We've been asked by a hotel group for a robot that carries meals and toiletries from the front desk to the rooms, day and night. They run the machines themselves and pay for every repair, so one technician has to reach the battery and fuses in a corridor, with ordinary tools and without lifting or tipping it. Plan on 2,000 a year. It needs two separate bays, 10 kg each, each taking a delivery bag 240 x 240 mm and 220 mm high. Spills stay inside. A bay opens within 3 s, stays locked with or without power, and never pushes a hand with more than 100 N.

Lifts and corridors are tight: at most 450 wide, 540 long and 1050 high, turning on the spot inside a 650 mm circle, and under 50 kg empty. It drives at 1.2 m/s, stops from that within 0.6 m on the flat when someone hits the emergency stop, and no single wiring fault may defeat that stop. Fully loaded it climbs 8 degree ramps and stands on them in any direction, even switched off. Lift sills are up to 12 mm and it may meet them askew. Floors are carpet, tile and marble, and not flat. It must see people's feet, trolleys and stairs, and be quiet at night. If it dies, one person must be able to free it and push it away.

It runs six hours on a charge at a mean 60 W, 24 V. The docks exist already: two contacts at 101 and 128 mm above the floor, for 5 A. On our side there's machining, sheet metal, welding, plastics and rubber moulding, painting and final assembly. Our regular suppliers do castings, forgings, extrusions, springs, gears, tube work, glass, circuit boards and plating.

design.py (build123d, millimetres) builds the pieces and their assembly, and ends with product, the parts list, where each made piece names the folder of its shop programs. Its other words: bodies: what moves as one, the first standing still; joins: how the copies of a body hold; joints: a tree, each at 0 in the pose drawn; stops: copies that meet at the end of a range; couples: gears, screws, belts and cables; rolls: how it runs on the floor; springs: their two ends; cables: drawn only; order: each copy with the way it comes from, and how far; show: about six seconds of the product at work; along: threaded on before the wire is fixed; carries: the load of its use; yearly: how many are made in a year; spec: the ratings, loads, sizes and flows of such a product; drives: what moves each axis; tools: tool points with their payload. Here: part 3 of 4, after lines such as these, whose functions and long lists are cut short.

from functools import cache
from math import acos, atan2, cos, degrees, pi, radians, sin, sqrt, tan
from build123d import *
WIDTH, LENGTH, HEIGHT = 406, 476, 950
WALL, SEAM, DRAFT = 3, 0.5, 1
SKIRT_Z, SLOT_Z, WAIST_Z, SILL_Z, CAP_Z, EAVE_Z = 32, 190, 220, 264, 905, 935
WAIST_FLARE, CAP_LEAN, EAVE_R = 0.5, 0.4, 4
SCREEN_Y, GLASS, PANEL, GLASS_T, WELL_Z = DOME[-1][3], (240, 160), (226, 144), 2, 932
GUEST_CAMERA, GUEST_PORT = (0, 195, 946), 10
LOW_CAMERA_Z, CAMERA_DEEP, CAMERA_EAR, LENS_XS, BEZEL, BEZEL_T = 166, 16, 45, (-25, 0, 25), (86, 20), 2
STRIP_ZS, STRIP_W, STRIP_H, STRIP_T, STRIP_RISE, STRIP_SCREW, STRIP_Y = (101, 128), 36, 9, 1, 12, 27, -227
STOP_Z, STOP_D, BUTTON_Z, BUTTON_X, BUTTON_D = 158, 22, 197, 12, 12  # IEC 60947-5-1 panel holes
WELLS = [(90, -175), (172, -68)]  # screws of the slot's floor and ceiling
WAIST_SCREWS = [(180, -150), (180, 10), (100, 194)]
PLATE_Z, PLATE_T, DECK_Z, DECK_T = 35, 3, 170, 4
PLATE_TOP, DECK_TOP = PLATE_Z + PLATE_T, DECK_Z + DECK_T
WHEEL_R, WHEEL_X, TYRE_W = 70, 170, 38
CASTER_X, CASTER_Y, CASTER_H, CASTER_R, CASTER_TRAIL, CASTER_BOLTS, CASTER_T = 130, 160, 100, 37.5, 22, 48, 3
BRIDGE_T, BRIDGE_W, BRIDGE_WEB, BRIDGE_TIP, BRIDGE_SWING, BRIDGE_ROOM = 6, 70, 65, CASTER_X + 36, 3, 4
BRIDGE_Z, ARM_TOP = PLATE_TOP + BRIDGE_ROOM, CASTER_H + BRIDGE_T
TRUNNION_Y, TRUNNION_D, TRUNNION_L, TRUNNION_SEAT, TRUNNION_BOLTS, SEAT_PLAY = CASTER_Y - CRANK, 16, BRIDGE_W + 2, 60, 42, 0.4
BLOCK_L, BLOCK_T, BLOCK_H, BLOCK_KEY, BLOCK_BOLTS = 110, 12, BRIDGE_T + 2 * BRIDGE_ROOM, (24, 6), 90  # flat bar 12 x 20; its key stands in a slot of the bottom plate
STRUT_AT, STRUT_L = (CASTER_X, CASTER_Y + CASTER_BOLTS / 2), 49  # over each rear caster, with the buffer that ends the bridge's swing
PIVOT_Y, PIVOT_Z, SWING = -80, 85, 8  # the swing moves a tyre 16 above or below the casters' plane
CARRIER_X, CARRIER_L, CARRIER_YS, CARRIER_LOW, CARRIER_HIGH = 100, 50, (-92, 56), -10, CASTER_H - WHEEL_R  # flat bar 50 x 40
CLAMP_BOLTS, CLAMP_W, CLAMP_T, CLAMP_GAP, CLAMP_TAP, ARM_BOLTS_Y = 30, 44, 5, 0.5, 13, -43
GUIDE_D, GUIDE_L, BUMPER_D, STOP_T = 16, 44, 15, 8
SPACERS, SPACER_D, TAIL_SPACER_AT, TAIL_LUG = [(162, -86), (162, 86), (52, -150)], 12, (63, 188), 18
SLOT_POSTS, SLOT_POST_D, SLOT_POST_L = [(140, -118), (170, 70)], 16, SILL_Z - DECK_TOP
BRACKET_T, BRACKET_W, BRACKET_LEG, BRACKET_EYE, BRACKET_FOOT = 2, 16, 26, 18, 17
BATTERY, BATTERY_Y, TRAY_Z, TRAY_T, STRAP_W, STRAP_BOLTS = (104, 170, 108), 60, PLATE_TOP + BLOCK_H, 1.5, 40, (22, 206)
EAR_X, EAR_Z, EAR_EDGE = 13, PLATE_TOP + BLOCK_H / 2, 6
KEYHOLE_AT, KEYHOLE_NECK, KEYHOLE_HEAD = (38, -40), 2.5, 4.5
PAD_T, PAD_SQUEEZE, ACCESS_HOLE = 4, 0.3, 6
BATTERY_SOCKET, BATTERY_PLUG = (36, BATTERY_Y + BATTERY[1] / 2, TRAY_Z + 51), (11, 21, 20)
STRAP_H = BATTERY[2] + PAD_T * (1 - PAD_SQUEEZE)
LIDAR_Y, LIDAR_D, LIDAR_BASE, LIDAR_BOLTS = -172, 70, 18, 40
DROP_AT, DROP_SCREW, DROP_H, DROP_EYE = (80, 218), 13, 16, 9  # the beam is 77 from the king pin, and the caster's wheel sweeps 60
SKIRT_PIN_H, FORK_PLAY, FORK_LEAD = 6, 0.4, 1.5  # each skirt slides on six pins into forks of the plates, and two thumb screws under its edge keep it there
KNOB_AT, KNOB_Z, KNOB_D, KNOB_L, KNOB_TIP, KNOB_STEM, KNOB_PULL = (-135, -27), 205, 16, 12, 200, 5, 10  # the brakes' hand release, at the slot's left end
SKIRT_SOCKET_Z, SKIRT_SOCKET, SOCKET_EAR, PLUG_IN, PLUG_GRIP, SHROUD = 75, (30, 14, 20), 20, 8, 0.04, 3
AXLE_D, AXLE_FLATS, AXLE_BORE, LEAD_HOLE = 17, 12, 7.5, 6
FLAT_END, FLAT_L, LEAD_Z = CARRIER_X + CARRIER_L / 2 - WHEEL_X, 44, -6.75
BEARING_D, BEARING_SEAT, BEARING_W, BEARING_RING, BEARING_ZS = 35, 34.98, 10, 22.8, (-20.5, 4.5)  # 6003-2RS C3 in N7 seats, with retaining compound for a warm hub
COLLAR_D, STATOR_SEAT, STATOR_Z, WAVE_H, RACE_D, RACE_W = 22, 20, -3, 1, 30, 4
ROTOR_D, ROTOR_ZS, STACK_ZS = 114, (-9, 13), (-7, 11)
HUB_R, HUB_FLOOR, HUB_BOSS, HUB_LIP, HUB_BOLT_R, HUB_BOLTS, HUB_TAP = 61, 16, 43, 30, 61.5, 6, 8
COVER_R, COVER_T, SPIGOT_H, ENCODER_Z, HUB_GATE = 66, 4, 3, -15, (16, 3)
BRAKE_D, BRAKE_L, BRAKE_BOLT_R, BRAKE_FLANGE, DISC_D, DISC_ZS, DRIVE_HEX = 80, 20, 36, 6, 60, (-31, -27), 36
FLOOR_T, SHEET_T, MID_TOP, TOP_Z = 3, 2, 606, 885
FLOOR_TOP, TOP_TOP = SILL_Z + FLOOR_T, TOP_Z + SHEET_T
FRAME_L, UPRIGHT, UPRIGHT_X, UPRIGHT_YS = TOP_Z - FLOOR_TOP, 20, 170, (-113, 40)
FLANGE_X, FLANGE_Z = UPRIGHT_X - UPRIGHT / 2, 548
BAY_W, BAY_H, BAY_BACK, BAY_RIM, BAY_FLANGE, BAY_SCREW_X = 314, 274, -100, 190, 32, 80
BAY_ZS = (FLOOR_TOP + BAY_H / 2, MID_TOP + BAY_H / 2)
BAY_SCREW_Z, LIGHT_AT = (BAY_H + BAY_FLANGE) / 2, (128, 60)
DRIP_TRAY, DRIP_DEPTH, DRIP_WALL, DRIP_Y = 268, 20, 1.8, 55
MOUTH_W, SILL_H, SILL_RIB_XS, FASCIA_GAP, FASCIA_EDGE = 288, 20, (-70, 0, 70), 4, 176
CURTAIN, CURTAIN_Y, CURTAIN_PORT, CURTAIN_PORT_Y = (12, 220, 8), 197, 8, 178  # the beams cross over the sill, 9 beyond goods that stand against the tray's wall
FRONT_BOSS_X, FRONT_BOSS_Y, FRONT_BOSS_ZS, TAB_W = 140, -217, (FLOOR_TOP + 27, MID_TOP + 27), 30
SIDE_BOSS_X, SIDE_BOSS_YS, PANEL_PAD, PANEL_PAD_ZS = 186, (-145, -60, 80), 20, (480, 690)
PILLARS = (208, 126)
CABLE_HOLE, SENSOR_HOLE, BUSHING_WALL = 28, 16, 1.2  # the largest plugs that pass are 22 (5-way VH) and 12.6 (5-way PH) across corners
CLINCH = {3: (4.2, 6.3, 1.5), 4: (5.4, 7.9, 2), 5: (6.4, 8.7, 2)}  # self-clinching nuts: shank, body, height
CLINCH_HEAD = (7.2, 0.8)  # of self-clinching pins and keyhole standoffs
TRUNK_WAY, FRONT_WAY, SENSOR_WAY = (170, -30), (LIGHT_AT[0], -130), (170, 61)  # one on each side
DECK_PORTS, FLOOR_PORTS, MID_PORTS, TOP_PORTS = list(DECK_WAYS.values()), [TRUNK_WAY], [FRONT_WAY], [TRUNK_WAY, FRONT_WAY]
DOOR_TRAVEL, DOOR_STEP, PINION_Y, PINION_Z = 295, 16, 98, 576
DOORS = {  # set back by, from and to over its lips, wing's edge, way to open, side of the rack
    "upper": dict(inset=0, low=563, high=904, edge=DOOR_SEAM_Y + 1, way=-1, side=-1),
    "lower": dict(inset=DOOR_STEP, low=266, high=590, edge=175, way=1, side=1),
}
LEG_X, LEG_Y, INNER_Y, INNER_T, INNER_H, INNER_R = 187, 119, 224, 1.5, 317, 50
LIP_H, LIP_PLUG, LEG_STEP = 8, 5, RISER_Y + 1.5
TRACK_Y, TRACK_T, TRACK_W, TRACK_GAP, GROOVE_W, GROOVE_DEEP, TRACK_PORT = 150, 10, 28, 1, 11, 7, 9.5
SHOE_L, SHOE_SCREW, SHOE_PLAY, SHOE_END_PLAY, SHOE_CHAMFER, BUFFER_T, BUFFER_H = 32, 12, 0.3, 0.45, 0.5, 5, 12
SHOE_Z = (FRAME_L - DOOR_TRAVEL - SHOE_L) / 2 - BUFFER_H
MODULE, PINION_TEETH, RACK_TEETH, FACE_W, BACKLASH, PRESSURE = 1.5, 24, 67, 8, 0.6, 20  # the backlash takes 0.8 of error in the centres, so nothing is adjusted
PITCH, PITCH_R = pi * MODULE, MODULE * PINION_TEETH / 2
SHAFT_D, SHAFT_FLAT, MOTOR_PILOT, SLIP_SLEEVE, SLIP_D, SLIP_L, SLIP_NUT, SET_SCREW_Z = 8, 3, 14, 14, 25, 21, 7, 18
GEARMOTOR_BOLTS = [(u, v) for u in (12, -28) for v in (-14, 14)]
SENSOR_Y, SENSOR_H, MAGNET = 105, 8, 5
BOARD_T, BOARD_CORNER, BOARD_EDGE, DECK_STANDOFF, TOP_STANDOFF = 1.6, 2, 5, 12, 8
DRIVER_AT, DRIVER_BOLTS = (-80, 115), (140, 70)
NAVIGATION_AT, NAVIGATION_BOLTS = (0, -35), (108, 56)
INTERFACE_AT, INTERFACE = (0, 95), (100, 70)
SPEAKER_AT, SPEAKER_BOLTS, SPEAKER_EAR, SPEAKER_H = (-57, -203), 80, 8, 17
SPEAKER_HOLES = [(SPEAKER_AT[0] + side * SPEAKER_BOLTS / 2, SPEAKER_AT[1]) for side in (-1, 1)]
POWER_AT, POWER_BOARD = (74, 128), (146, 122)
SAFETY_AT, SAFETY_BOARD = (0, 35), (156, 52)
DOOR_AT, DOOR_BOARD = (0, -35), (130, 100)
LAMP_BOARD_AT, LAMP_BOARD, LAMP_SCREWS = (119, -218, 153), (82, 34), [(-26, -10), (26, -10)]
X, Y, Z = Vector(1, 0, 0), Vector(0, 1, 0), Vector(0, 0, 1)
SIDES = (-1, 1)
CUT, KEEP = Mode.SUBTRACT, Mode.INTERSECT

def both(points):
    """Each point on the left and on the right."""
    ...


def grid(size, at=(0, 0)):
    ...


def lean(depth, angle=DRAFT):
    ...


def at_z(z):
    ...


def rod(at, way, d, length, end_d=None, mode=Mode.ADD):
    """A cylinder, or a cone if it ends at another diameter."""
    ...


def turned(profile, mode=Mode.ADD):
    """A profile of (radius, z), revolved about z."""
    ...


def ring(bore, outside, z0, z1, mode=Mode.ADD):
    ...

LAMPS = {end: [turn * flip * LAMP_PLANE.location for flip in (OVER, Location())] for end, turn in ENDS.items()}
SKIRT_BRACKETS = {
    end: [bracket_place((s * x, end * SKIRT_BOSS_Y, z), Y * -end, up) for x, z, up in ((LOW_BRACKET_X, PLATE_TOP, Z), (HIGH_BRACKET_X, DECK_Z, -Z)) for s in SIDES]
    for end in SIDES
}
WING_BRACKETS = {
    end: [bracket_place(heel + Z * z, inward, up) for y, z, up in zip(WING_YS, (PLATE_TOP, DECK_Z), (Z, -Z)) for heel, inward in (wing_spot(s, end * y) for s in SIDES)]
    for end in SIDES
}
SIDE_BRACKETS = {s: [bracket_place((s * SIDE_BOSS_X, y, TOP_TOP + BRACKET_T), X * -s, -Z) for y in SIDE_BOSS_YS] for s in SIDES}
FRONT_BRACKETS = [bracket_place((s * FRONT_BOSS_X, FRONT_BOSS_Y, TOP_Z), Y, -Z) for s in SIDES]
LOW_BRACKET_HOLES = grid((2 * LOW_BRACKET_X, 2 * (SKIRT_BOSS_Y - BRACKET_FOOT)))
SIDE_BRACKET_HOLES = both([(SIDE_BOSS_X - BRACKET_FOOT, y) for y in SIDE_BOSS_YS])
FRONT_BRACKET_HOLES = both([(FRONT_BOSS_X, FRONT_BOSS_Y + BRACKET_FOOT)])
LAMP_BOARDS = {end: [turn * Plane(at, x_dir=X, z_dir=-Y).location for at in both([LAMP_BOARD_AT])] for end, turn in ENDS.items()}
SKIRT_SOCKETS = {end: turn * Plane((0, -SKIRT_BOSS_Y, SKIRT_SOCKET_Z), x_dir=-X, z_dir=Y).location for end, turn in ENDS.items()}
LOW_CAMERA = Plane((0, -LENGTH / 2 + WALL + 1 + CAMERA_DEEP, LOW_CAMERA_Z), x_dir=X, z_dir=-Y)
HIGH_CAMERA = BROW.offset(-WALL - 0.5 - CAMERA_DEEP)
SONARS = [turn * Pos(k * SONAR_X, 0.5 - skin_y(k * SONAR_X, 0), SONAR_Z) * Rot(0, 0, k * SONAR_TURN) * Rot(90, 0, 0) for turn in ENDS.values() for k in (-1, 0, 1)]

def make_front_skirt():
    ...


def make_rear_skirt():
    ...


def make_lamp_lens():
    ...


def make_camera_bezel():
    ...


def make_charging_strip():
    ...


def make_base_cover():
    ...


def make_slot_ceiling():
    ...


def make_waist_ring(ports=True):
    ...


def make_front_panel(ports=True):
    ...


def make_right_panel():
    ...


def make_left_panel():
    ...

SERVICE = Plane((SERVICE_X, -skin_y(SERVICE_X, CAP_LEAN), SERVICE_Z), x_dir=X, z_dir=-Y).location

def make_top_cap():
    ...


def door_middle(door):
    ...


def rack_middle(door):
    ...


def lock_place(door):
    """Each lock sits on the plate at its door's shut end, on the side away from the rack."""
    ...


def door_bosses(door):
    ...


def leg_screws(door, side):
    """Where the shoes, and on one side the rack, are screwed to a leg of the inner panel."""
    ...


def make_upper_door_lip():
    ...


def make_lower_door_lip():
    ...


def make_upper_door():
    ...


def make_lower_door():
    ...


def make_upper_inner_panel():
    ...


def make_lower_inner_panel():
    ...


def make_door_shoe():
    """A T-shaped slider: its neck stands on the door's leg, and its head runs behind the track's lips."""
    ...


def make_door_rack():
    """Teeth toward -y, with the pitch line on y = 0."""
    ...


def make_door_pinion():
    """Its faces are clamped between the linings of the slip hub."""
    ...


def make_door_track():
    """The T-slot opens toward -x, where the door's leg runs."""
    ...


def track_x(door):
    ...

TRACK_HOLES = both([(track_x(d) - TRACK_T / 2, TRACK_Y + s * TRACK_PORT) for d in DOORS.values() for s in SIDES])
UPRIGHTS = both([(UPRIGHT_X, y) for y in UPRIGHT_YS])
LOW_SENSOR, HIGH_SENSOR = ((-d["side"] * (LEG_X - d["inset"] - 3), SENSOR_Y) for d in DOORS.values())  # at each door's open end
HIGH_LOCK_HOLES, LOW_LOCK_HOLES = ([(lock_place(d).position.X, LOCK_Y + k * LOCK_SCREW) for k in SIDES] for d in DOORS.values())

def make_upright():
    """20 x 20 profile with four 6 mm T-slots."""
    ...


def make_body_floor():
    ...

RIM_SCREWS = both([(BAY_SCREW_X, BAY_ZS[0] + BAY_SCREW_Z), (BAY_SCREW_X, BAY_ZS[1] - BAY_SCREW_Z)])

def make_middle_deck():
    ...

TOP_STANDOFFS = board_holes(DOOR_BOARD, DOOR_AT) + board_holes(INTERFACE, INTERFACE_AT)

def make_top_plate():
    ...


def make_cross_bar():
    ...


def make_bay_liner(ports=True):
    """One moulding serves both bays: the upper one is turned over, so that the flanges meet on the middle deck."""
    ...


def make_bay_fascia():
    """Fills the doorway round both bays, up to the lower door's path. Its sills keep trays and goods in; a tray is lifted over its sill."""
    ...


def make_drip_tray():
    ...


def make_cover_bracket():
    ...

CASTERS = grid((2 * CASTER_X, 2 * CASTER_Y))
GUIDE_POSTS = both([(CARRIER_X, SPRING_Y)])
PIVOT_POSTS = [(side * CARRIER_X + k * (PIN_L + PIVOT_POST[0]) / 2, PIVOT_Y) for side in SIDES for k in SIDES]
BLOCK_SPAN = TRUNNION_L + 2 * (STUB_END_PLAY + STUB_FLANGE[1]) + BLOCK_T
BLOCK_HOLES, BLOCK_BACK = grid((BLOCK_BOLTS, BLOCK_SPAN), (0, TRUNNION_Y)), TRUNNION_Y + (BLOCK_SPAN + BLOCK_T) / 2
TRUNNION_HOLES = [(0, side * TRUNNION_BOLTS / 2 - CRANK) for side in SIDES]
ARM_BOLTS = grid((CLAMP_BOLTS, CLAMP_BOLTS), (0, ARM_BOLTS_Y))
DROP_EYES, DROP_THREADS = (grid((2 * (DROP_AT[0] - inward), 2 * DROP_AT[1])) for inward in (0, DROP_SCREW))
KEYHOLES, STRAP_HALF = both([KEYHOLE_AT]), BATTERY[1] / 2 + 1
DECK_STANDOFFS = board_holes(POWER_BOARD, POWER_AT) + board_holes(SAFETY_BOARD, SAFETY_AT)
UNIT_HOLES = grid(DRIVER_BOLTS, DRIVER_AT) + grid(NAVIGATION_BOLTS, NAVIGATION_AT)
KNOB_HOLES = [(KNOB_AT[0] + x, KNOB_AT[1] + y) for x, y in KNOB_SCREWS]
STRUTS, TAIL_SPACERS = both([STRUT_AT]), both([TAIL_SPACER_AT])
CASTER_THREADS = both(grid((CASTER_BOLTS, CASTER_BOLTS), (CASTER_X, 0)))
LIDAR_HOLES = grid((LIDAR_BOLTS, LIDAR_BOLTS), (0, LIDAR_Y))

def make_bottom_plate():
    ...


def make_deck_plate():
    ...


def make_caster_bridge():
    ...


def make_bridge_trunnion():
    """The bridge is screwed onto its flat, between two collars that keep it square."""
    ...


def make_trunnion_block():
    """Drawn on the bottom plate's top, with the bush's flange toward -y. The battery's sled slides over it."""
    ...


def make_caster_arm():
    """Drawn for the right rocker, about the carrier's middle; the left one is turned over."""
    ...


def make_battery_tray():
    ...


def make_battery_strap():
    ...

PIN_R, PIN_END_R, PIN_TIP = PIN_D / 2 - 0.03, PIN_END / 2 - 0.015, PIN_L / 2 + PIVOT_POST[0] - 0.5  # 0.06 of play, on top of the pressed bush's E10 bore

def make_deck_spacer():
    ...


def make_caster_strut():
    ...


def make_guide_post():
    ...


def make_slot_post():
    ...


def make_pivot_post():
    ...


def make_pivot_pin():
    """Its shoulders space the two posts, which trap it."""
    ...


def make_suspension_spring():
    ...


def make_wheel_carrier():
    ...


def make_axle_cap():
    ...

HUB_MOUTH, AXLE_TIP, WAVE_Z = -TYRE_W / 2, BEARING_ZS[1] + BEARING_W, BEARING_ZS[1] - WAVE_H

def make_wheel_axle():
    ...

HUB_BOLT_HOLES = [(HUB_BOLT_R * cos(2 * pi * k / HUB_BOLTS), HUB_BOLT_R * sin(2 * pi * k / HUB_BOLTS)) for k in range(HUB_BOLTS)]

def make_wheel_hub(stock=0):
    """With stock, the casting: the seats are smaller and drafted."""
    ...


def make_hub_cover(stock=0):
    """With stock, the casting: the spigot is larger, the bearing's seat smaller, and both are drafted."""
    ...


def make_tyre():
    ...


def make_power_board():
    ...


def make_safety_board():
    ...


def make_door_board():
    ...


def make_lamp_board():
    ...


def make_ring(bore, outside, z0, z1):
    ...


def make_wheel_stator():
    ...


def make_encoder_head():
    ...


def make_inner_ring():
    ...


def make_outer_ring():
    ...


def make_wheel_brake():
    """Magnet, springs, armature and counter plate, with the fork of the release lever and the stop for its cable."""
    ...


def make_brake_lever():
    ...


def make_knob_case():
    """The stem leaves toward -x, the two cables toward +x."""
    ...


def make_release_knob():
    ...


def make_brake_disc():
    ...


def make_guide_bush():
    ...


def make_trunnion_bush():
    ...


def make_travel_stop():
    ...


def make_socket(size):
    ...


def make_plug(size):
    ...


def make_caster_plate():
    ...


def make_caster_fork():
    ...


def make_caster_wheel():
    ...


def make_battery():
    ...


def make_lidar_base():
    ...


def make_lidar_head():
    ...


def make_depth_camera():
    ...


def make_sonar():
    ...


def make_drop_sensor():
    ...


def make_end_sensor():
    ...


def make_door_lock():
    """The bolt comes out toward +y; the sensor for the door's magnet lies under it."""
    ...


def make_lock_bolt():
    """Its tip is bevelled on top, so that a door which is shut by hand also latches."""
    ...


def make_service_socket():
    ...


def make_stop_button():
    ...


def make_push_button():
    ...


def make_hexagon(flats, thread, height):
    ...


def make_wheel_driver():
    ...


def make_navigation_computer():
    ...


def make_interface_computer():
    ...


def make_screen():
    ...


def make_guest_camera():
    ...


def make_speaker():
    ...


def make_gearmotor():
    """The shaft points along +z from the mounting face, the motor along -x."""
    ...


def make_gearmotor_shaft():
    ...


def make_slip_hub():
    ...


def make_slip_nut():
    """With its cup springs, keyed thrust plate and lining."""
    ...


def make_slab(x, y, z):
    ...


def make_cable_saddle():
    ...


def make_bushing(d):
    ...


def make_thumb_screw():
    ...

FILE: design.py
def make_skirt_pin():
    """Pressed home, the sheet flows into a groove under its head"""
    with BuildPart() as pin:
        rod((0, 0, -BRACKET_T), -Z, *CLINCH_HEAD)
        rod((0, 0, -BRACKET_T), Z, CLINCH[4][0], BRACKET_T + SKIRT_PIN_H)
        chamfer(pin.edges().sort_by(Axis.Z)[-1], 0.8)
    return pin.part


def make_keyhole_standoff():
    """Pressed home, the sheet flows into a groove under its head"""
    seat, neck = TRAY_Z - PLATE_Z, TRAY_T + 0.2
    with BuildPart() as standoff:
        rod((0, 0, 0), -Z, *CLINCH_HEAD)
        rod((0, 0, 0), Z, CLINCH[4][0], seat)
        rod((0, 0, seat), Z, KEYHOLE_NECK, neck)
        rod((0, 0, seat + neck), Z, KEYHOLE_HEAD, 1)
    return standoff.part


HEADS = {"ISO7380": {3: (5.7, 1.65), 4: (7.6, 2.2), 5: (9.5, 2.75), 6: (10.5, 3.3), 8: (14, 4.4)}, "TAPPING": {2.9: (5.5, 2.4), 3.9: (7.4, 3.2)}}


def make_fastener(standard, d, length=0):
    with BuildPart() as part:
        if standard in HEADS:
            across, high = HEADS[standard][d]
            point = 0.8 * d if standard == "TAPPING" else 0.12 * d
            turned([(0, -length), (d / 2 - point / 2, -length), (d / 2, point - length), (d / 2, 0), (across / 2, 0), (across / 2, 0.3 * high), (across / 4, high), (0, high)])
            with BuildSketch(at_z(high)):
                if standard == "TAPPING":
                    Rectangle(0.8 * d, 0.2 * d)
                    Rectangle(0.2 * d, 0.8 * d)
                else:
                    RegularPolygon(0.32 * d, 6, major_radius=False)
            extrude(amount=-0.6 * high, mode=CUT)
        elif standard == "CLINCH":
            ring(d, CLINCH[d][0], -0.9, 0)
            ring(d, CLINCH[d][1], 0, CLINCH[d][2])
        elif standard == "STANDOFF":
            ring(d, CLINCH[d][0], 0, length)
        elif standard == "STUD":
            rod((0, 0, 0), Z, d, length)
        elif standard == "ISO4032":
            add(make_hexagon(1.6 * d, d, 0.94 * d))
        else:
            rod((0, 0, 0), -Z, d, length)
    return part.part


# ================================================================ where the copies stand
def seats(points, way, z=None):
    """Places for fasteners whose heads point that way."""
    return [Plane((*p, z) if z is not None else p, z_dir=way).location for p in points]


def seats_on(places, points, way, z=None):
    """The same, given in the coordinates of each of several copies."""
    return [place * seat for place in places for seat in seats(points, way, z)]


HOME = Location()
SIDE_NAMES = ("left", "right")
WHEELS = [Plane((s * WHEEL_X, 0, WHEEL_R), x_dir=Y, z_dir=X * s).location for s in SIDES]
CARRIERS = [Pos(s * CARRIER_X, 0, WHEEL_R) for s in SIDES]
ARMS = [Pos(-CARRIER_X, 0, ARM_TOP) * Rot(0, 180, 0), Pos(CARRIER_X, 0, CASTER_H)]
PIVOTS = [Plane((s * CARRIER_X, PIVOT_Y, PIVOT_Z), z_dir=X).location for s in SIDES]
BUSHES = [Plane(place.position + X * (k * CARRIER_L / 2), z_dir=X * k).location for place in PIVOTS for k in SIDES]
PIVOT_SEATS = [Pos(x, y, PLATE_TOP) * Rot(0, 0, 180 * k) for k, (x, y) in enumerate(PIVOT_POSTS)]
TRAVEL_STOPS = seats(GUIDE_POSTS, Z, PLATE_TOP) + seats(GUIDE_POSTS, -Z, DECK_Z - GUIDE_L) + seats(STRUTS, -Z, DECK_Z - STRUT_L)
BRAKES = [wheel * Rot(0, 0, 90 - 90 * s) for wheel, s in zip(WHEELS, SIDES)]  # levers up
SLEEVES = [wheel * Pos(0, 0, LEAD_Z) * Rot(0, 90 * s, 0) for wheel in WHEELS for s in SIDES]
DROPS = [Pos(x, y, PLATE_TOP) * Rot(0, 0, 180 * (x > 0)) for x, y in DROP_EYES]
SLED, KNOB = Pos(0, BATTERY_Y, TRAY_Z), Pos(*KNOB_AT, DECK_TOP)
BRIDGE, TRUNNION = Pos(0, CASTER_Y, BRIDGE_Z), Pos(0, TRUNNION_Y, BRIDGE_Z) * Rot(90, 0, 0)
BLOCKS = [Pos(0, TRUNNION_Y + end * BLOCK_SPAN / 2, PLATE_TOP) * Rot(0, 0, 90 - 90 * end) for end in SIDES]
STUB_BUSHES = seats_on(BLOCKS, [(0, -BLOCK_T / 2, BRIDGE_ROOM)], -Y)
SWIVELS = [Pos(x, y, CASTER_H) for x, y in CASTERS]
TRACKS = [Pos(s * track_x(d), TRACK_Y, FLOOR_TOP) * Rot(0, 0, 90 + 90 * s) for d in DOORS.values() for s in SIDES]
SHOES = [Pos(s * (LEG_X - d["inset"]), TRACK_Y, door_middle(d) + k * SHOE_Z) * Rot(0, 0, 90 + 90 * s) for d in DOORS.values() for s in SIDES for k in SIDES]
RACKS = [Pos(d["side"] * (LEG_X - d["inset"]), PINION_Y + PITCH_R, rack_middle(d)) * Rot(0, 90 + 90 * d["side"], 0) for d in DOORS.values()]
GEARMOTORS = [Plane((d["side"] * (FLANGE_X - SHEET_T), PINION_Y, PINION_Z), x_dir=Y, z_dir=X * d["side"]).location for d in DOORS.values()]
SHAFTS = [Plane(place.position, x_dir=Y * d["side"], z_dir=X * d["side"]).location for place, d in zip(GEARMOTORS, DOORS.values())]
PINIONS = [Plane((d["side"] * (LEG_X - d["inset"] - FACE_W / 2) - FACE_W / 2, PINION_Y, PINION_Z), x_dir=Y, z_dir=X).location for d in DOORS.values()]
BAYS = [Pos(0, 0, z) * Rot(0, turn, 0) for z, turn in zip(BAY_ZS, (0, 180))]
DRIP_TRAYS = [Pos(0, DRIP_Y, z - BAY_H / 2 + WALL + lean(BAY_RIM - DRIP_Y)) * Rot(-DRAFT, 0, 0) for z in BAY_ZS]
CURTAINS, REFLECTORS = (
    [Pos(s * (MOUTH_W / 2 + lean(CURTAIN_Y - BAY_RIM)), CURTAIN_Y, z + SILL_H / 2) * Rot(0, 0, -s * DRAFT) * Plane((0, 0, 0), x_dir=Y, z_dir=X * -s).location for s, z in zip(sides, BAY_ZS)]
    for sides in (SIDES[::-1], SIDES))
LIPS = {name: [Pos(0, 0, d["low"] + LIP_H) * Rot(0, 180, 0), Pos(0, 0, d["high"] - LIP_H)] for name, d in DOORS.items()}
SCREEN_MAGNETS = grid((PILLARS[0], PILLARS[1] / 2), (0, SCREEN_Y))
END_SENSORS = [Pos(*LOW_SENSOR, FLOOR_TOP), Pos(*HIGH_SENSOR, TOP_Z) * Rot(0, 180, 0)]
LOCKS = [lock_place(d) for d in DOORS.values()]
MAGNETS = [Pos(-d["side"] * (LEG_X - d["inset"] - MAGNET / 2), LEG_Y + 1 + MAGNET / 2, door_middle(d) + k * (INNER_H - MAGNET) / 2 - MAGNET / 2) for d in DOORS.values() for k in SIDES]
PANEL_PADS = [Plane((x + UPRIGHT / 2 * x / UPRIGHT_X, y, z), x_dir=Y, z_dir=X * x).location for x, y in UPRIGHTS for z in PANEL_PAD_ZS]
SADDLES = [Pos(x, y, PINION_Z - 14) * Rot(0, 0, 0 if x > 0 else 180) for x, y in both([TRUNK_WAY])]
STOP = Pos(0, LENGTH / 2, STOP_Z) * Rot(-90, 0, 0)
BUTTON = Pos(BUTTON_X, LENGTH / 2, BUTTON_Z) * Rot(-90, 0, 0)
BEHIND_SKIN = Pos(0, 0, -WALL - 3.08)
AERIAL_Z, AERIAL_TILT = CAP_Z + 12, degrees(atan2(CAP_LEAN, EAVE_Z - WALL - CAP_Z))

AERIALS = [Rot(0, 0, turn) * Pos(0, reach / 2 - WALL - 0.25, AERIAL_Z) * Rot(90 + AERIAL_TILT, 0, 0) for turn, reach in ((90, WIDTH), (0, LENGTH), (-90, WIDTH))]
BRACKETS = SKIRT_BRACKETS[-1] + SKIRT_BRACKETS[1] + FRONT_BRACKETS + SIDE_BRACKETS[-1] + SIDE_BRACKETS[1] + WING_BRACKETS[-1] + WING_BRACKETS[1]
DECK_BOARD_Z, TOP_BOARD_Z = DECK_Z + DECK_STANDOFF, TOP_Z + TOP_STANDOFF
BRACKET_SCREW, NUTTED_BRACKETS, PINNED_BRACKETS = [(0, BRACKET_T, BRACKET_EYE)], (1, 2, 5, 6, 9, 10), (3, 4, 7, 8, *range(17, 25))

FASTENERS = {  # where: piece, places. Machine screws go in with medium thread locker
    **{f"{name} hub": ("Screw M3x10", seats_on([place], HUB_BOLT_HOLES, -Z, HUB_MOUTH - COVER_T)) for name, place in zip(SIDE_NAMES, WHEELS)},
    **{f"{name} clamp": ("Screw M6x16", seats_on([place], grid((CLAMP_BOLTS, CLAMP_BOLTS)), -Z, -AXLE_FLATS / 2 - CLAMP_T)) for name, place in zip(SIDE_NAMES, CARRIERS)},
    **{f"{name} brake": ("Screw M4x16", seats_on([place], both([(BRAKE_BOLT_R, 0)]), Z, FLAT_END + BRAKE_FLANGE)) for name, place in zip(SIDE_NAMES, WHEELS)},
    **{f"{name} arm": ("Screw M6x16", seats_on([place], ARM_BOLTS, Z, ARM_TOP - WHEEL_R)) for name, place in zip(SIDE_NAMES, CARRIERS)},
    **{f"{name} caster": ("Screw M6x10", seats_on([place], grid((CASTER_BOLTS, CASTER_BOLTS)), -Z, -CASTER_T)) for name, place in zip(SIDE_NAMES, SWIVELS[::2])},
    **{f"{name} pivot": ("Set screw M4x5", seats_on(PIVOT_SEATS[k : k + 2], [(0, PIN_END_R + 5, PIVOT_Z - PLATE_TOP)], Y)) for name, k in zip(SIDE_NAMES, (0, 2))},
    "casters": ("Screw M6x10", seats_on([BRIDGE], CASTER_THREADS, -Z, CASTER_H - CASTER_T - BRIDGE_Z)),
    "trunnion": ("Screw M5x16", seats_on([BRIDGE], TRUNNION_HOLES, Z, BRIDGE_T)),
    **{f"block {n}": ("Screw M6x16", seats_on([place], both([(BLOCK_BOLTS / 2, 0)]), -Z, -PLATE_T)) for n, place in enumerate(BLOCKS, 1)},
    "tail tops": ("Screw M6x16", seats(STRUTS + TAIL_SPACERS, Z, DECK_TOP)),
    "tail feet": ("Screw M6x16", seats(TAIL_SPACERS, -Z, PLATE_Z)),
    "spacer feet": ("Screw M6x16", seats(both(SPACERS), -Z, PLATE_Z)),
    "pivot feet": ("Screw M6x16", seats(PIVOT_POSTS, -Z, PLATE_Z)),
    "guide tops": ("Screw M6x16", seats(GUIDE_POSTS, Z, DECK_TOP)),
    "drop sensors": ("Screw M3x8", seats_on(DROPS, [(DROP_SCREW, 0, 3)], Z)),
    "keyholes": ("Keyhole standoff", seats(KEYHOLES, Z, PLATE_Z)),
    "tray studs": ("Stud M5x10", seats_on([SLED], grid(STRAP_BOLTS), Z, 0)),
    "strap nuts": ("Nut M5", seats_on([SLED], grid(STRAP_BOLTS), Z, 2 * TRAY_T)),
    "strap": ("Screw M4x8", seats(both([(EAR_X, BLOCK_BACK + TRAY_T, EAR_Z)]), Y)),
    "deck standoffs": ("Standoff M3x12", seats(DECK_STANDOFFS, Z, DECK_Z)),
    "deck bushings": ("Cable bushing", seats(DECK_PORTS, Z, DECK_TOP)),
    "lidar": ("Screw M3x10", seats(LIDAR_HOLES, -Z, DECK_Z)),
    "post feet": ("Screw M8x16", seats(both(SLOT_POSTS), -Z, DECK_Z)),
    "deck units": ("Screw M4x8", seats(UNIT_HOLES, Z, DECK_TOP + 3)),
    "deck boards": ("Screw M3x6", seats(DECK_STANDOFFS, Z, DECK_BOARD_Z + BOARD_T)),
    "deck": ("Screw M6x16", seats(PIVOT_POSTS + both(SPACERS), Z, DECK_TOP)),
    **{f"{name} skirt brackets": ("Tapping screw 3.9x13", seats_on(SKIRT_BRACKETS[end], BRACKET_SCREW, Y)) for name, end in (("front", -1), ("rear", 1))},
    **{f"{name} lamps": ("Tapping screw 2.9x9.5", seats_on(LAMP_BOARDS[end], LAMP_SCREWS, -Z, -BOARD_T)) for name, end in (("front", -1), ("rear", 1))},
    **{f"{name} socket": ("Tapping screw 2.9x9.5", seats_on([SKIRT_SOCKETS[end]], both([(SOCKET_EAR, 0)]), Z, 2)) for name, end in (("front", -1), ("rear", 1))},
    "low camera": ("Tapping screw 2.9x9.5", seats_on([LOW_CAMERA.location], both([(CAMERA_EAR, 0, 0)]), -Z)),
    "strips": ("Tapping screw 2.9x8", seats(both([(STRIP_SCREW, STRIP_Y + STRIP_T, z) for z in STRIP_ZS]), Y)),
    **{f"bracket {n}": ("Clinch nut M4", seats_on([BRACKETS[n - 1]], [(0, BRACKET_FOOT, BRACKET_T)], Z)) for n in NUTTED_BRACKETS},
    **{f"bracket {n}": ("Skirt pin", seats_on([BRACKETS[n - 1]], [(0, BRACKET_FOOT, 0)], -Z)) for n in PINNED_BRACKETS},
    "skirt feet": ("Thumb screw", seats(LOW_BRACKET_HOLES, -Z, PLATE_Z)),
    "base cover": ("Screw M4x8", seats(both(WELLS), Z, DECK_TOP + WALL)),
    "knob": ("Screw M4x8", seats(KNOB_HOLES, Z, DECK_TOP + 3)),
    "floor bushings": ("Cable bushing", seats(both(FLOOR_PORTS), Z, FLOOR_TOP)),
    "low sensor": ("Screw M3x12", seats_on(END_SENSORS[:1], [(0, 0, SENSOR_H)], Z)),
    "low lock": ("Screw M3x8", seats(LOW_LOCK_HOLES, -Z, SILL_Z)),
    "waist": ("Tapping screw 3.9x13", seats(both(WAIST_SCREWS), Z, FLOOR_TOP)),
    "upright feet": ("Screw M5x16", seats(UPRIGHTS, -Z, SILL_Z)),
    "track feet": ("Screw M4x16", seats(TRACK_HOLES, -Z, SILL_Z)),
    "speaker": ("Tapping screw 2.9x9.5", seats(SPEAKER_HOLES, Z, WAIST_Z + WALL + SPEAKER_EAR + 2)),
    "ceiling": ("Screw M3x8", seats(both(WELLS), -Z, SILL_Z - WALL)),
    "flange nuts": ("Clinch nut M5", [seat for s in SIDES for seat in seats([(s * (FLANGE_X - SHEET_T), y, PINION_Z) for y in UPRIGHT_YS], X * -s)]),
    "rim nuts": ("Clinch nut M4", seats([(x, BAY_RIM - WALL - SHEET_T, z) for x, z in RIM_SCREWS], -Y)),
    "middle bushing": ("Cable bushing", seats(both(MID_PORTS), Z, MID_TOP)),
    "gearmotors": ("Screw M4x8", seats_on(GEARMOTORS, GEARMOTOR_BOLTS, Z, SHEET_T)),
    "middle deck": ("Screw M5x25", [seat for s in SIDES for seat in seats([(s * (UPRIGHT_X + UPRIGHT / 2), y, PINION_Z) for y in UPRIGHT_YS], X * s)]),
    **{f"bar {k} end nuts": ("Clinch nut M5", seats(both([(UPRIGHT_X, BAY_BACK, z)]), Y)) for k, z in enumerate(BAY_ZS, 1)},
    **{f"bar {k} nuts": ("Clinch nut M4", seats(both([(BAY_SCREW_X, BAY_BACK - FLOOR_T, z)]), -Y)) for k, z in enumerate(BAY_ZS, 1)},
    "bars": ("Screw M5x25", seats(both([(UPRIGHT_X, UPRIGHT_YS[0] - UPRIGHT / 2, z) for z in BAY_ZS]), -Y)),
    "body": ("Screw M8x16", seats(both(SLOT_POSTS), Z, FLOOR_TOP)),
    "front panel brackets": ("Tapping screw 3.9x13", seats_on(FRONT_BRACKETS, BRACKET_SCREW, Y)),
    "front panel": ("Tapping screw 3.9x13", seats(both([(FRONT_BOSS_X, FRONT_BOSS_Y + t, z) for t, z in zip((FLOOR_T, SHEET_T), FRONT_BOSS_ZS)]), Y)),
    **{f"liner {k}": ("Screw M4x8", seats_on([place], both([(BAY_SCREW_X, BAY_BACK + WALL, 0)]), Y)) for k, place in enumerate(BAYS, 1)},
    "fascia": ("Screw M4x16", seats([(x, BAY_RIM + WALL, z) for x, z in RIM_SCREWS], Y)),
    **{f"{name} legs": ("Tapping screw 2.9x8", [seat for s in SIDES for seat in seats(leg_screws(d, s), X * s)]) for name, d in DOORS.items()},
    **{f"{name} skin": ("Tapping screw 2.9x8", seats(door_bosses(d), -Y)) for name, d in DOORS.items()},
    **{f"{name} pinion": ("Set screw M4x5", seats_on([place], [(0, SHAFT_FLAT + 4.98, SET_SCREW_Z)], Y)) for name, place in zip(DOORS, PINIONS)},
    **{f"{name} panel brackets": ("Tapping screw 3.9x13", seats_on(SIDE_BRACKETS[s], BRACKET_SCREW, Y)) for name, s in zip(SIDE_NAMES, SIDES)},
    "top standoffs": ("Standoff M3x8", seats(TOP_STANDOFFS, Z, TOP_Z)),
    "top nuts": ("Clinch nut M3", seats([HIGH_SENSOR], Z, TOP_TOP) + seats_on([HIGH_CAMERA.location], both([(CAMERA_EAR, 0, -SHEET_T)]), -Z)),
    "top bushings": ("Cable bushing", seats(both(TOP_PORTS), Z, TOP_TOP)),
    "sensor bushings": ("Sensor bushing", seats(both([SENSOR_WAY]), Z, TOP_TOP)),
    "high sensor": ("Screw M3x12", seats_on(END_SENSORS[1:], [(0, 0, SENSOR_H)], Z)),
    "high lock": ("Screw M3x8", seats(HIGH_LOCK_HOLES, Z, TOP_TOP)),
    "high camera": ("Screw M3x8", seats_on([HIGH_CAMERA.location], both([(CAMERA_EAR, 0, 3)]), Z)),
    "pillar feet": ("Screw M4x8", seats(grid(PILLARS, (0, SCREEN_Y)), -Z, TOP_Z)),
    "top boards": ("Screw M3x6", seats(TOP_STANDOFFS, Z, TOP_BOARD_Z + BOARD_T)),
    "upright tops": ("Screw M5x16", seats(UPRIGHTS, Z, TOP_TOP)),
    "track tops": ("Screw M4x16", seats(TRACK_HOLES, Z, TOP_TOP)),
    "front panel top": ("Screw M4x8", seats(FRONT_BRACKET_HOLES, Z, TOP_TOP)),
    "panel nuts": ("Clinch nut M4", seats(SIDE_BRACKET_HOLES, -Z, TOP_Z)),
    "panel tops": ("Screw M4x8", seats(SIDE_BRACKET_HOLES, Z, TOP_TOP + BRACKET_T)),
    "cap": ("Screw M4x8", seats(grid(PILLARS, (0, SCREEN_Y)), Z, WELL_Z + WALL)),
}
STANDARDS = {"Screw": "ISO7380", "Tapping screw": "TAPPING", "Set screw": "ISO4026", "Clinch nut": "CLINCH", "Standoff": "STANDOFF", "Stud": "STUD", "Nut": "ISO4032"}
BUSHINGS = {"Cable bushing": CABLE_HOLE, "Sensor bushing": SENSOR_HOLE}


def all_of(piece):
    return [(where, place) for where, (kind, places) in FASTENERS.items() if kind == piece for place in places]


def fasteners(piece, solid=None):
    kind, _, size = piece.rpartition(" ")
    solid = solid or make_fastener(STANDARDS[kind], *map(float, size.lstrip("M").split("x")))
    return [place * solid for _, place in all_of(piece)]


def copies(solid, places):
    return [place * solid for place in places]


def standing(points, z):
    return [Pos(x, y, z) for x, y in points]


if __name__ == "__main__":
    bearings = [wheel * Pos(0, 0, z) for wheel in WHEELS for z in BEARING_ZS]
    assembly = Compound(children=[
        HOME * make_bottom_plate(),  # Bottom plate-1
        HOME * make_deck_plate(),  # Deck plate-1
        *copies(make_deck_spacer(), standing(both(SPACERS) + TAIL_SPACERS, PLATE_TOP)),  # Deck spacer
        BRIDGE * make_caster_bridge(),  # Caster bridge-1
        TRUNNION * make_bridge_trunnion(),  # Bridge trunnion-1
        *copies(make_trunnion_block(), BLOCKS),  # Trunnion block
        *copies(make_trunnion_bush(), STUB_BUSHES),  # Trunnion bush
        *copies(make_caster_arm(), ARMS),  # Caster arm
        *copies(make_caster_strut(), standing(STRUTS, DECK_Z - STRUT_L)),  # Caster strut
        *copies(make_caster_plate(), SWIVELS),  # Caster plate
        *copies(make_caster_fork(), SWIVELS),  # Caster fork
        *copies(make_caster_wheel(), [Pos(x, y + CASTER_TRAIL, CASTER_R) * Rot(0, 90, 0) for x, y in CASTERS]),  # Caster wheel
        *copies(make_pivot_post(), PIVOT_SEATS),  # Pivot post
        *copies(make_pivot_pin(), PIVOTS),  # Pivot pin
        *copies(make_guide_post(), standing(GUIDE_POSTS, DECK_Z - GUIDE_L)),  # Guide post
        *copies(make_travel_stop(), TRAVEL_STOPS),  # Travel stop
        *copies(make_suspension_spring(), standing(GUIDE_POSTS, CASTER_H)),  # Suspension spring
        *copies(make_wheel_carrier(), CARRIERS),  # Wheel carrier
        *copies(make_guide_bush(), BUSHES),  # Guide bush
        *copies(make_axle_cap(), [place * Pos(0, 0, -AXLE_FLATS / 2 - CLAMP_T) for place in CARRIERS]),  # Axle cap
        *copies(make_wheel_axle(), WHEELS),  # Wheel axle
        *copies(make_ring(LEAD_HOLE - 0.5, LEAD_HOLE - 0.04, AXLE_BORE / 2, COLLAR_D / 2 + 1), SLEEVES),  # Lead sleeve
        *copies(make_wheel_stator(), WHEELS),  # Wheel stator
        *copies(make_ring(101, ROTOR_D - 0.06, *ROTOR_ZS), WHEELS),  # Wheel rotor
        *copies(make_inner_ring(), bearings),  # Bearing inner ring
        *copies(make_outer_ring(), bearings),  # Bearing outer ring
        *copies(make_ring(AXLE_D + 0.8, COLLAR_D, WAVE_Z, BEARING_ZS[1]), WHEELS),  # Wave washer
        *copies(make_wheel_brake(), BRAKES),  # Wheel brake
        *copies(make_brake_lever(), BRAKES),  # Brake lever
        *copies(make_brake_disc(), WHEELS),  # Brake disc
        *copies(make_ring(HUB_BOSS + 0.05, 52, ENCODER_Z, ENCODER_Z + 4), WHEELS),  # Encoder ring
        *copies(make_encoder_head(), WHEELS),  # Encoder head
        *copies(make_wheel_hub(), WHEELS),  # Wheel hub
        *copies(make_hub_cover(), WHEELS),  # Hub cover
        *copies(make_tyre(), WHEELS),  # Tyre
        SLED * make_battery_tray(),  # Battery tray-1
        SLED * Pos(0, 0, TRAY_T) * make_battery(),  # Battery-1
        Plane(BATTERY_SOCKET, x_dir=X, z_dir=Y).location * make_plug(BATTERY_PLUG),  # Battery plug-1
        SLED * Pos(0, 0, TRAY_T) * make_battery_strap(),  # Battery strap-1
        SLED * Pos(0, 0, TRAY_T + STRAP_H - PAD_T) * make_slab(STRAP_W, 150, PAD_T),  # Battery pad-1
        *copies(make_drop_sensor(), DROPS),  # Drop sensor
        Pos(0, LIDAR_Y, DECK_TOP) * make_lidar_base(),  # Lidar base-1
        Pos(0, LIDAR_Y, DECK_TOP + LIDAR_BASE) * make_lidar_head(),  # Lidar head-1
        Pos(*DRIVER_AT, DECK_TOP) * make_wheel_driver(),  # Wheel driver-1
        Pos(*NAVIGATION_AT, DECK_TOP) * make_navigation_computer(),  # Navigation computer-1
        Pos(*POWER_AT, DECK_BOARD_Z) * make_power_board(),  # Power board-1
        Pos(*SAFETY_AT, DECK_BOARD_Z) * make_safety_board(),  # Safety board-1
        HOME * make_front_skirt(),  # Front skirt-1
        HOME * make_rear_skirt(),  # Rear skirt-1
        *copies(make_cover_bracket(), BRACKETS),  # Cover bracket
        *copies(make_socket(SKIRT_SOCKET), SKIRT_SOCKETS.values()),  # Skirt socket
        *copies(make_plug(SKIRT_SOCKET), [place * Pos(0, 0, SKIRT_SOCKET[2]) for place in SKIRT_SOCKETS.values()]),  # Skirt plug
        *copies(make_lamp_lens(), LAMPS[-1] + LAMPS[1]),  # Lamp lens
        *copies(make_lamp_board(), [place * Pos(0, 0, -BOARD_T) for end in SIDES for place in LAMP_BOARDS[end]]),  # Lamp board
        Pos(0, 1 - LENGTH / 2, LOW_CAMERA_Z) * Rot(90, 0, 0) * make_camera_bezel(),  # Camera bezel-1
        *copies(make_depth_camera(), [LOW_CAMERA.location, HIGH_CAMERA.location]),  # Depth camera
        *copies(make_charging_strip(), [Pos(0, STRIP_Y, z) * Rot(90, 0, 0) for z in STRIP_ZS]),  # Charging strip
        STOP * make_stop_button(),  # Stop button-1
        STOP * BEHIND_SKIN * make_hexagon(27, STOP_D, 3),  # Stop button nut-1
        BUTTON * make_push_button(),  # Push button-1
        BUTTON * BEHIND_SKIN * make_hexagon(14, BUTTON_D, 3),  # Push button nut-1
        HOME * make_base_cover(),  # Base cover-1
        KNOB * make_knob_case(),  # Knob case-1
        KNOB * make_release_knob(),  # Release knob-1
        *copies(make_slot_post(), standing(both(SLOT_POSTS), DECK_TOP)),  # Slot post
        HOME * make_slot_ceiling(),  # Slot ceiling-1
        HOME * make_waist_ring(),  # Waist ring-1
        *copies(make_sonar(), SONARS),  # Ultrasonic sensor
        HOME * make_body_floor(),  # Body floor-1
        *copies(make_upright(), standing(UPRIGHTS, FLOOR_TOP)),  # Upright
        HOME * make_middle_deck(),  # Middle deck-1
        *copies(make_cable_saddle(), SADDLES),  # Cable saddle
        *copies(make_slab(16, 30, PANEL_PAD), PANEL_PADS),  # Panel pad
        *copies(make_cross_bar(), [Pos(0, BAY_BACK, z) * Rot(90, 0, 0) for z in BAY_ZS]),  # Cross bar
        *copies(make_bay_liner(), BAYS),  # Bay liner
        *copies(make_drip_tray(), DRIP_TRAYS),  # Drip tray
        HOME * make_bay_fascia(),  # Bay fascia-1
        *copies(make_slab(*CURTAIN), CURTAINS),  # Light curtain
        *copies(make_slab(*CURTAIN[:2], 3), REFLECTORS),  # Curtain reflector
        *copies(make_slab(14, 200, 6), [place * Pos(LIGHT_AT[0], BAY_BACK + WALL, 0) * Rot(-90, 0, 0) for place in BAYS]),  # Bay light
        *copies(make_door_track(), TRACKS),  # Door track
        *copies(make_slab(BUFFER_T, GROOVE_W - 1, BUFFER_H), [place * Pos(GROOVE_DEEP - BUFFER_T / 2, 0, z) for z in (0, FRAME_L - BUFFER_H) for place in TRACKS]),  # Door buffer
        HOME * make_upper_door(),  # Upper door-1
        HOME * make_upper_inner_panel(),  # Upper inner panel-1
        HOME * make_lower_door(),  # Lower door-1
        HOME * make_lower_inner_panel(),  # Lower inner panel-1
        *copies(make_upper_door_lip(), LIPS["upper"]),  # Upper door lip
        *copies(make_lower_door_lip(), LIPS["lower"]),  # Lower door lip
        *copies(make_door_shoe(), SHOES),  # Door shoe
        *copies(make_door_rack(), RACKS),  # Door rack
        *copies(make_slab(MAGNET, MAGNET, MAGNET), MAGNETS),  # Door magnet
        *copies(make_door_pinion(), PINIONS),  # Door pinion
        *copies(make_slip_hub(), PINIONS),  # Slip hub
        *copies(make_slip_nut(), [place * Pos(0, 0, FACE_W) for place in PINIONS]),  # Slip nut
        *copies(make_gearmotor(), GEARMOTORS),  # Door gearmotor
        *copies(make_gearmotor_shaft(), SHAFTS),  # Gearmotor shaft
        *copies(make_end_sensor(), END_SENSORS),  # End sensor
        *copies(make_door_lock(), LOCKS),  # Door lock
        *copies(make_lock_bolt(), LOCKS),  # Lock bolt
        HOME * make_front_panel(),  # Front panel-1
        HOME * make_left_panel(),  # Left panel-1
        HOME * make_right_panel(),  # Right panel-1
        HOME * make_top_plate(),  # Top plate-1

        Pos(*DOOR_AT, TOP_BOARD_Z) * make_door_board(),  # Door board-1
        Pos(*INTERFACE_AT, TOP_BOARD_Z) * make_interface_computer(),  # Interface computer-1
        Pos(*SPEAKER_AT, WAIST_Z + WALL) * make_speaker(),  # Speaker-1
        *copies(make_hexagon(8, 4, WELL_Z - TOP_TOP), standing(grid(PILLARS, (0, SCREEN_Y)), TOP_TOP)),  # Cap pillar
        HOME * make_top_cap(),  # Top cap-1
        *copies(make_slab(36, 12, 0.6), AERIALS),  # Aerial
        Pos(*GUEST_CAMERA) * make_guest_camera(),  # Guest camera-1
        SERVICE * make_service_socket(),  # Service socket-1
        *copies(make_slab(10, 20, 6), standing(SCREEN_MAGNETS, WELL_Z + WALL)),  # Screen magnet
        Pos(0, SCREEN_Y, HEIGHT - GLASS_T) * make_screen(),  # Screen-1
        *fasteners("Cable bushing", make_bushing(CABLE_HOLE)),  # Cable bushing
        *fasteners("Sensor bushing", make_bushing(SENSOR_HOLE)),  # Sensor bushing
        *fasteners("Keyhole standoff", make_keyhole_standoff()),  # Keyhole standoff
        *fasteners("Skirt pin", make_skirt_pin()),  # Skirt pin
        *fasteners("Thumb screw", make_thumb_screw()),  # Thumb screw
        *fasteners("Stud M5x10"),  # Stud M5x10
        *fasteners("Nut M5"),  # Nut M5
        *fasteners("Clinch nut M3"),  # Clinch nut M3
        *fasteners("Clinch nut M4"),  # Clinch nut M4
        *fasteners("Clinch nut M5"),  # Clinch nut M5
        *fasteners("Screw M3x6"),  # Screw M3x6
        *fasteners("Screw M3x8"),  # Screw M3x8
        *fasteners("Screw M3x10"),  # Screw M3x10
        *fasteners("Screw M3x12"),  # Screw M3x12
        *fasteners("Screw M4x8"),  # Screw M4x8
        *fasteners("Screw M4x16"),  # Screw M4x16
        *fasteners("Screw M5x16"),  # Screw M5x16
        *fasteners("Screw M5x25"),  # Screw M5x25
        *fasteners("Screw M6x10"),  # Screw M6x10
        *fasteners("Screw M6x16"),  # Screw M6x16
        *fasteners("Screw M8x16"),  # Screw M8x16
        *fasteners("Set screw M4x5"),  # Set screw M4x5
        *fasteners("Standoff M3x8"),  # Standoff M3x8
        *fasteners("Standoff M3x12"),  # Standoff M3x12
        *fasteners("Tapping screw 2.9x8"),  # Tapping screw 2.9x8
        *fasteners("Tapping screw 2.9x9.5"),  # Tapping screw 2.9x9.5
        *fasteners("Tapping screw 3.9x13"),  # Tapping screw 3.9x13
    ])


# ================================================================ pieces, bodies and order
def named(piece, *numbers):
    return [f"{piece}-{n}" for n in numbers]


def first(piece, count):
    return named(piece, *range(1, count + 1))


def fitted(where):
    """The fasteners of one place: name and seat of each copy."""
    piece = FASTENERS[where][0]
    return {f"{piece}-{n}": place for n, (at, place) in enumerate(all_of(piece), 1) if at == where}


def listed(vector):
    return [round(v, 4) + 0 for v in vector]


def put(names, way=None, travel=60):
    step = {"put": [names] if isinstance(names, str) else names}
    return step if way is None else {**step, "from": listed(way), "travel": travel}


def carry(names, *path):
    return {**put(names), "path": [listed(move) for move in path]}


def fasten(*wheres, sense=1, travel=30):
    """One step for each way from which the fasteners of these places come."""
    steps = []
    for where in wheres:
        ways = {}
        for name, place in fitted(where).items():
            ways.setdefault(tuple(listed(Plane(place).z_dir * sense)), []).append(name)
        steps += [put(names, way, travel) for way, names in ways.items()]
    return steps


def group(name, *steps):
    return {"group": name, "steps": list(steps)}


def made(material, finish, *names):
    return {name: {"folder": name.lower().replace(" ", "_"), "material": material, "finish": finish} for name in names}


def bought(what, material, finish, grams, threads=()):
    return {"bought": what, "material": material, "finish": finish, "grams": grams, **({"threads": list(threads)} if threads else {})}


def thread(d, pitch, z0, z1, at=(0, 0), male=False):
    return {"male": male, "d": d, "pitch": pitch, "from": [*at, z0], "to": [*at, z1]}


PEARL, BLACK = "#e4e2e6 paint", "black plastic"
CASTER = "swivel castor 75 mm, polyurethane, double ball race, plate 64 x 64, 50 kg"
BRAKE = "spring-applied disc brake 80 x 20, 4 N m, coil 32 ohm: 24 V 18 W to pull in, 8 V 2 W to hold; hexagon drive 36, with hand release lever"
HAND_RELEASE = "pull knob for two Bowden cables, 10 mm stroke, with a detent that keeps it out and a signal switch"
DOOR_LOCK = "solenoid bolt lock 24 V 4 W, 7 mm throw, sprung shut, holds 500 N, with Hall door sensor and bolt switch"
BEARING = "deep-groove ball bearing 6003-2RS C3, 17 x 35 x 10"
GEARMOTOR = "worm gear motor 5840-31ZY 24 V 20 W, 64 rpm, 1.5 N m, self-locking, with Hall encoder and long D shaft 8 x 29"
WHEEL_MOTOR = "frameless outrunner motor 114 x 22, 24 V 150 W, 5 N m, 10 pole pairs"
LIDAR = "2D lidar 5 V 2.5 W, 30 m, with its brushless motor for 10 Hz"
PIECES = {
    **made("ABS", PEARL, "Front skirt", "Rear skirt", "Base cover", "Slot ceiling", "Waist ring", "Front panel", "Left panel", "Right panel", "Upper door", "Lower door"),
    **made("PC-ABS", PEARL, "Top cap"),
    **made("ABS", "light grey plastic", "Bay liner", "Bay fascia"),
    **made("foam", "#e4e2e6 plastic", "Upper door lip", "Lower door lip"),
    **made("PP", "dark grey plastic", "Drip tray"),
    **made("PC", "#cfeaff plastic", "Lamp lens"),
    **made("acrylic", "#e2cfd3 plastic", "Camera bezel"),
    **made("acetal (POM)", "white plastic", "Door shoe"),
    **made("sintered steel", "steel", "Door pinion"),
    **made("PA6-GF30", BLACK, "Door rack"),
    **made("rubber NR", "black rubber", "Tyre"),
    **made("mild steel S235", "black paint", "Bottom plate", "Caster bridge", "Caster arm", "Body floor"),
    **made("mild steel S235", "zinc steel", "Axle cap"),
    **made("steel DC01", "zinc steel", "Battery tray", "Battery strap", "Cover bracket"),
    **made("free-cutting steel 11SMnPb30", "zinc steel", "Deck spacer", "Caster strut", "Guide post", "Slot post"),
    **made("stainless steel 303", "stainless steel", "Pivot pin", "Bridge trunnion"),
    **made("steel C45", "blackened steel", "Wheel axle"),
    **made("spring steel", "blackened steel", "Suspension spring"),
    **made("brass C260", "nickel", "Charging strip"),
    **made("aluminium 5052-H32", "aluminium", "Deck plate", "Middle deck", "Top plate", "Cross bar", "Upper inner panel", "Lower inner panel"),
    **made("aluminium 6063-T6", "aluminium", "Upright", "Door track"),
    **made("aluminium 6061-T6", "aluminium", "Wheel carrier", "Pivot post", "Trunnion block"),
    **made("aluminium A380", "aluminium", "Wheel hub", "Hub cover"),
    **made("FR4", "green plastic", "Power board", "Safety board", "Door board", "Lamp board"),
    "Caster plate": bought(CASTER, "steel", "zinc steel", 130),
    "Caster fork": bought(CASTER, "steel", "zinc steel", 155),
    "Caster wheel": bought(CASTER, "polyurethane", "dark grey plastic", 110),
    "Travel stop": bought("rubber buffer 15 x 8, NBR, with M6 stud", "rubber", "black rubber", 4, [thread(6, 1, 0, -6, male=True)]),
    "Guide bush": bought("flanged polymer plain bush 14 x 16 x 17, bore E10 once pressed into H7", "acetal (POM)", "#d8c26a plastic", 1.5),
    "Trunnion bush": bought("flanged polymer plain bush 10 x 12 x 12, bore E10 once pressed into H7", "acetal (POM)", "#d8c26a plastic", 0.8),
    "Lead sleeve": bought("insulating cable bush 5.5 x 6 x 8", "PA6", "white plastic", 0.1),
    "Wheel stator": bought(WHEEL_MOTOR, "steel", "copper", 850),
    "Wheel rotor": bought(WHEEL_MOTOR, "steel", "blackened steel", 365),
    "Bearing inner ring": bought(BEARING, "steel", "steel", 17),
    "Bearing outer ring": bought(BEARING, "steel", "steel", 22),
    "Wave washer": bought("wave spring washer 18 x 22, 2 high when free, 60 N at 1", "spring steel", "blackened steel", 0.4),
    "Wheel brake": bought(BRAKE, "steel", "zinc steel", 420),
    "Brake lever": bought(BRAKE, "steel", "zinc steel", 7),
    "Knob case": bought(HAND_RELEASE, "PA6", BLACK, 28),
    "Release knob": bought(HAND_RELEASE, "steel", "black paint", 20),
    "Brake disc": bought(BRAKE, "steel", "blackened steel", 35),
    "Encoder ring": bought("magnetic encoder ring 43 x 52 x 4", "ferrite", BLACK, 12),
    "Encoder head": bought("encoder read head 5 V, 1024 lines, with three Hall sensors", "FR4", "green plastic", 12),
    "Battery": bought("lithium-ion battery pack 24 V 20 Ah, 7S8P, with protection board and thermistor, gauge and charge switch on RS485, and socket", "plastic", "#2456a6 plastic", 3800),
    "Battery plug": bought("keyed plug XT90 (2+2), 45 A and two data pins", "PA6", "yellow plastic", 12),
    "Skirt socket": bought("panel socket, 10 ways at 4.2, keyed, 9 A", "PA6", "white plastic", 7),
    "Skirt plug": bought("latching plug, 10 ways at 4.2, keyed, 9 A", "PA6", "white plastic", 7),
    "Drop sensor": bought("infrared drop sensor 5 V 0.1 W, narrow beam, 20 to 150 mm", "ABS", BLACK, 6),
    "Lidar base": bought(LIDAR, "ABS", BLACK, 120, [thread(3, 0.5, 0, 8, at) for at in grid((LIDAR_BOLTS, LIDAR_BOLTS))]),
    "Lidar head": bought(LIDAR, "ABS", BLACK, 70),
    "Wheel driver": bought("two-channel hub servo driver 24 V, 2 x 15 A, CAN", "aluminium", "black paint", 420),
    "Navigation computer": bought("fanless navigation computer 12 V 12 W, six cores, with inertial unit", "aluminium", "dark grey paint", 330),
    "Interface computer": bought("single-board computer 12 V 5 W with 4G and Wi-Fi", "FR4", "#1d4f8a plastic", 85),
    "Depth camera": bought("depth camera 5 V 2 W, USB", "aluminium", "black paint", 45),
    "Ultrasonic sensor": bought("ultrasonic range sensor 5 V 0.1 W, RS485", "ABS", BLACK, 12),
    "Stop button": bought("emergency stop switch 22 mm, latching, two NC contacts, 24 V 3 A", "PC", "#b5202c plastic", 35, [thread(STOP_D, 1, 0, -14, male=True)]),
    "Stop button nut": bought("panel nut M22x1", "brass", "nickel", 6, [thread(STOP_D, 1, 0, 3)]),
    "Push button": bought("latching push button switch 12 mm, 24 V 2 A", "aluminium", "black paint", 8, [thread(BUTTON_D, 0.75, 0, -12, male=True)]),
    "Push button nut": bought("panel nut M12x0.75", "brass", "nickel", 1.5, [thread(BUTTON_D, 0.75, 0, 3)]),
    "Bay light": bought("LED light bar 24 V 1 W, 200 mm, self-adhesive", "PC", "white plastic", 18),
    "Door buffer": bought("rubber buffer 5 x 10 x 12, self-adhesive", "rubber", "black rubber", 0.8),
    "Door gearmotor": bought(GEARMOTOR, "zinc", "zinc steel", 350, [thread(4, 0.7, 0, -8, at) for at in GEARMOTOR_BOLTS]),
    "Gearmotor shaft": bought(GEARMOTOR, "steel", "steel", 20),
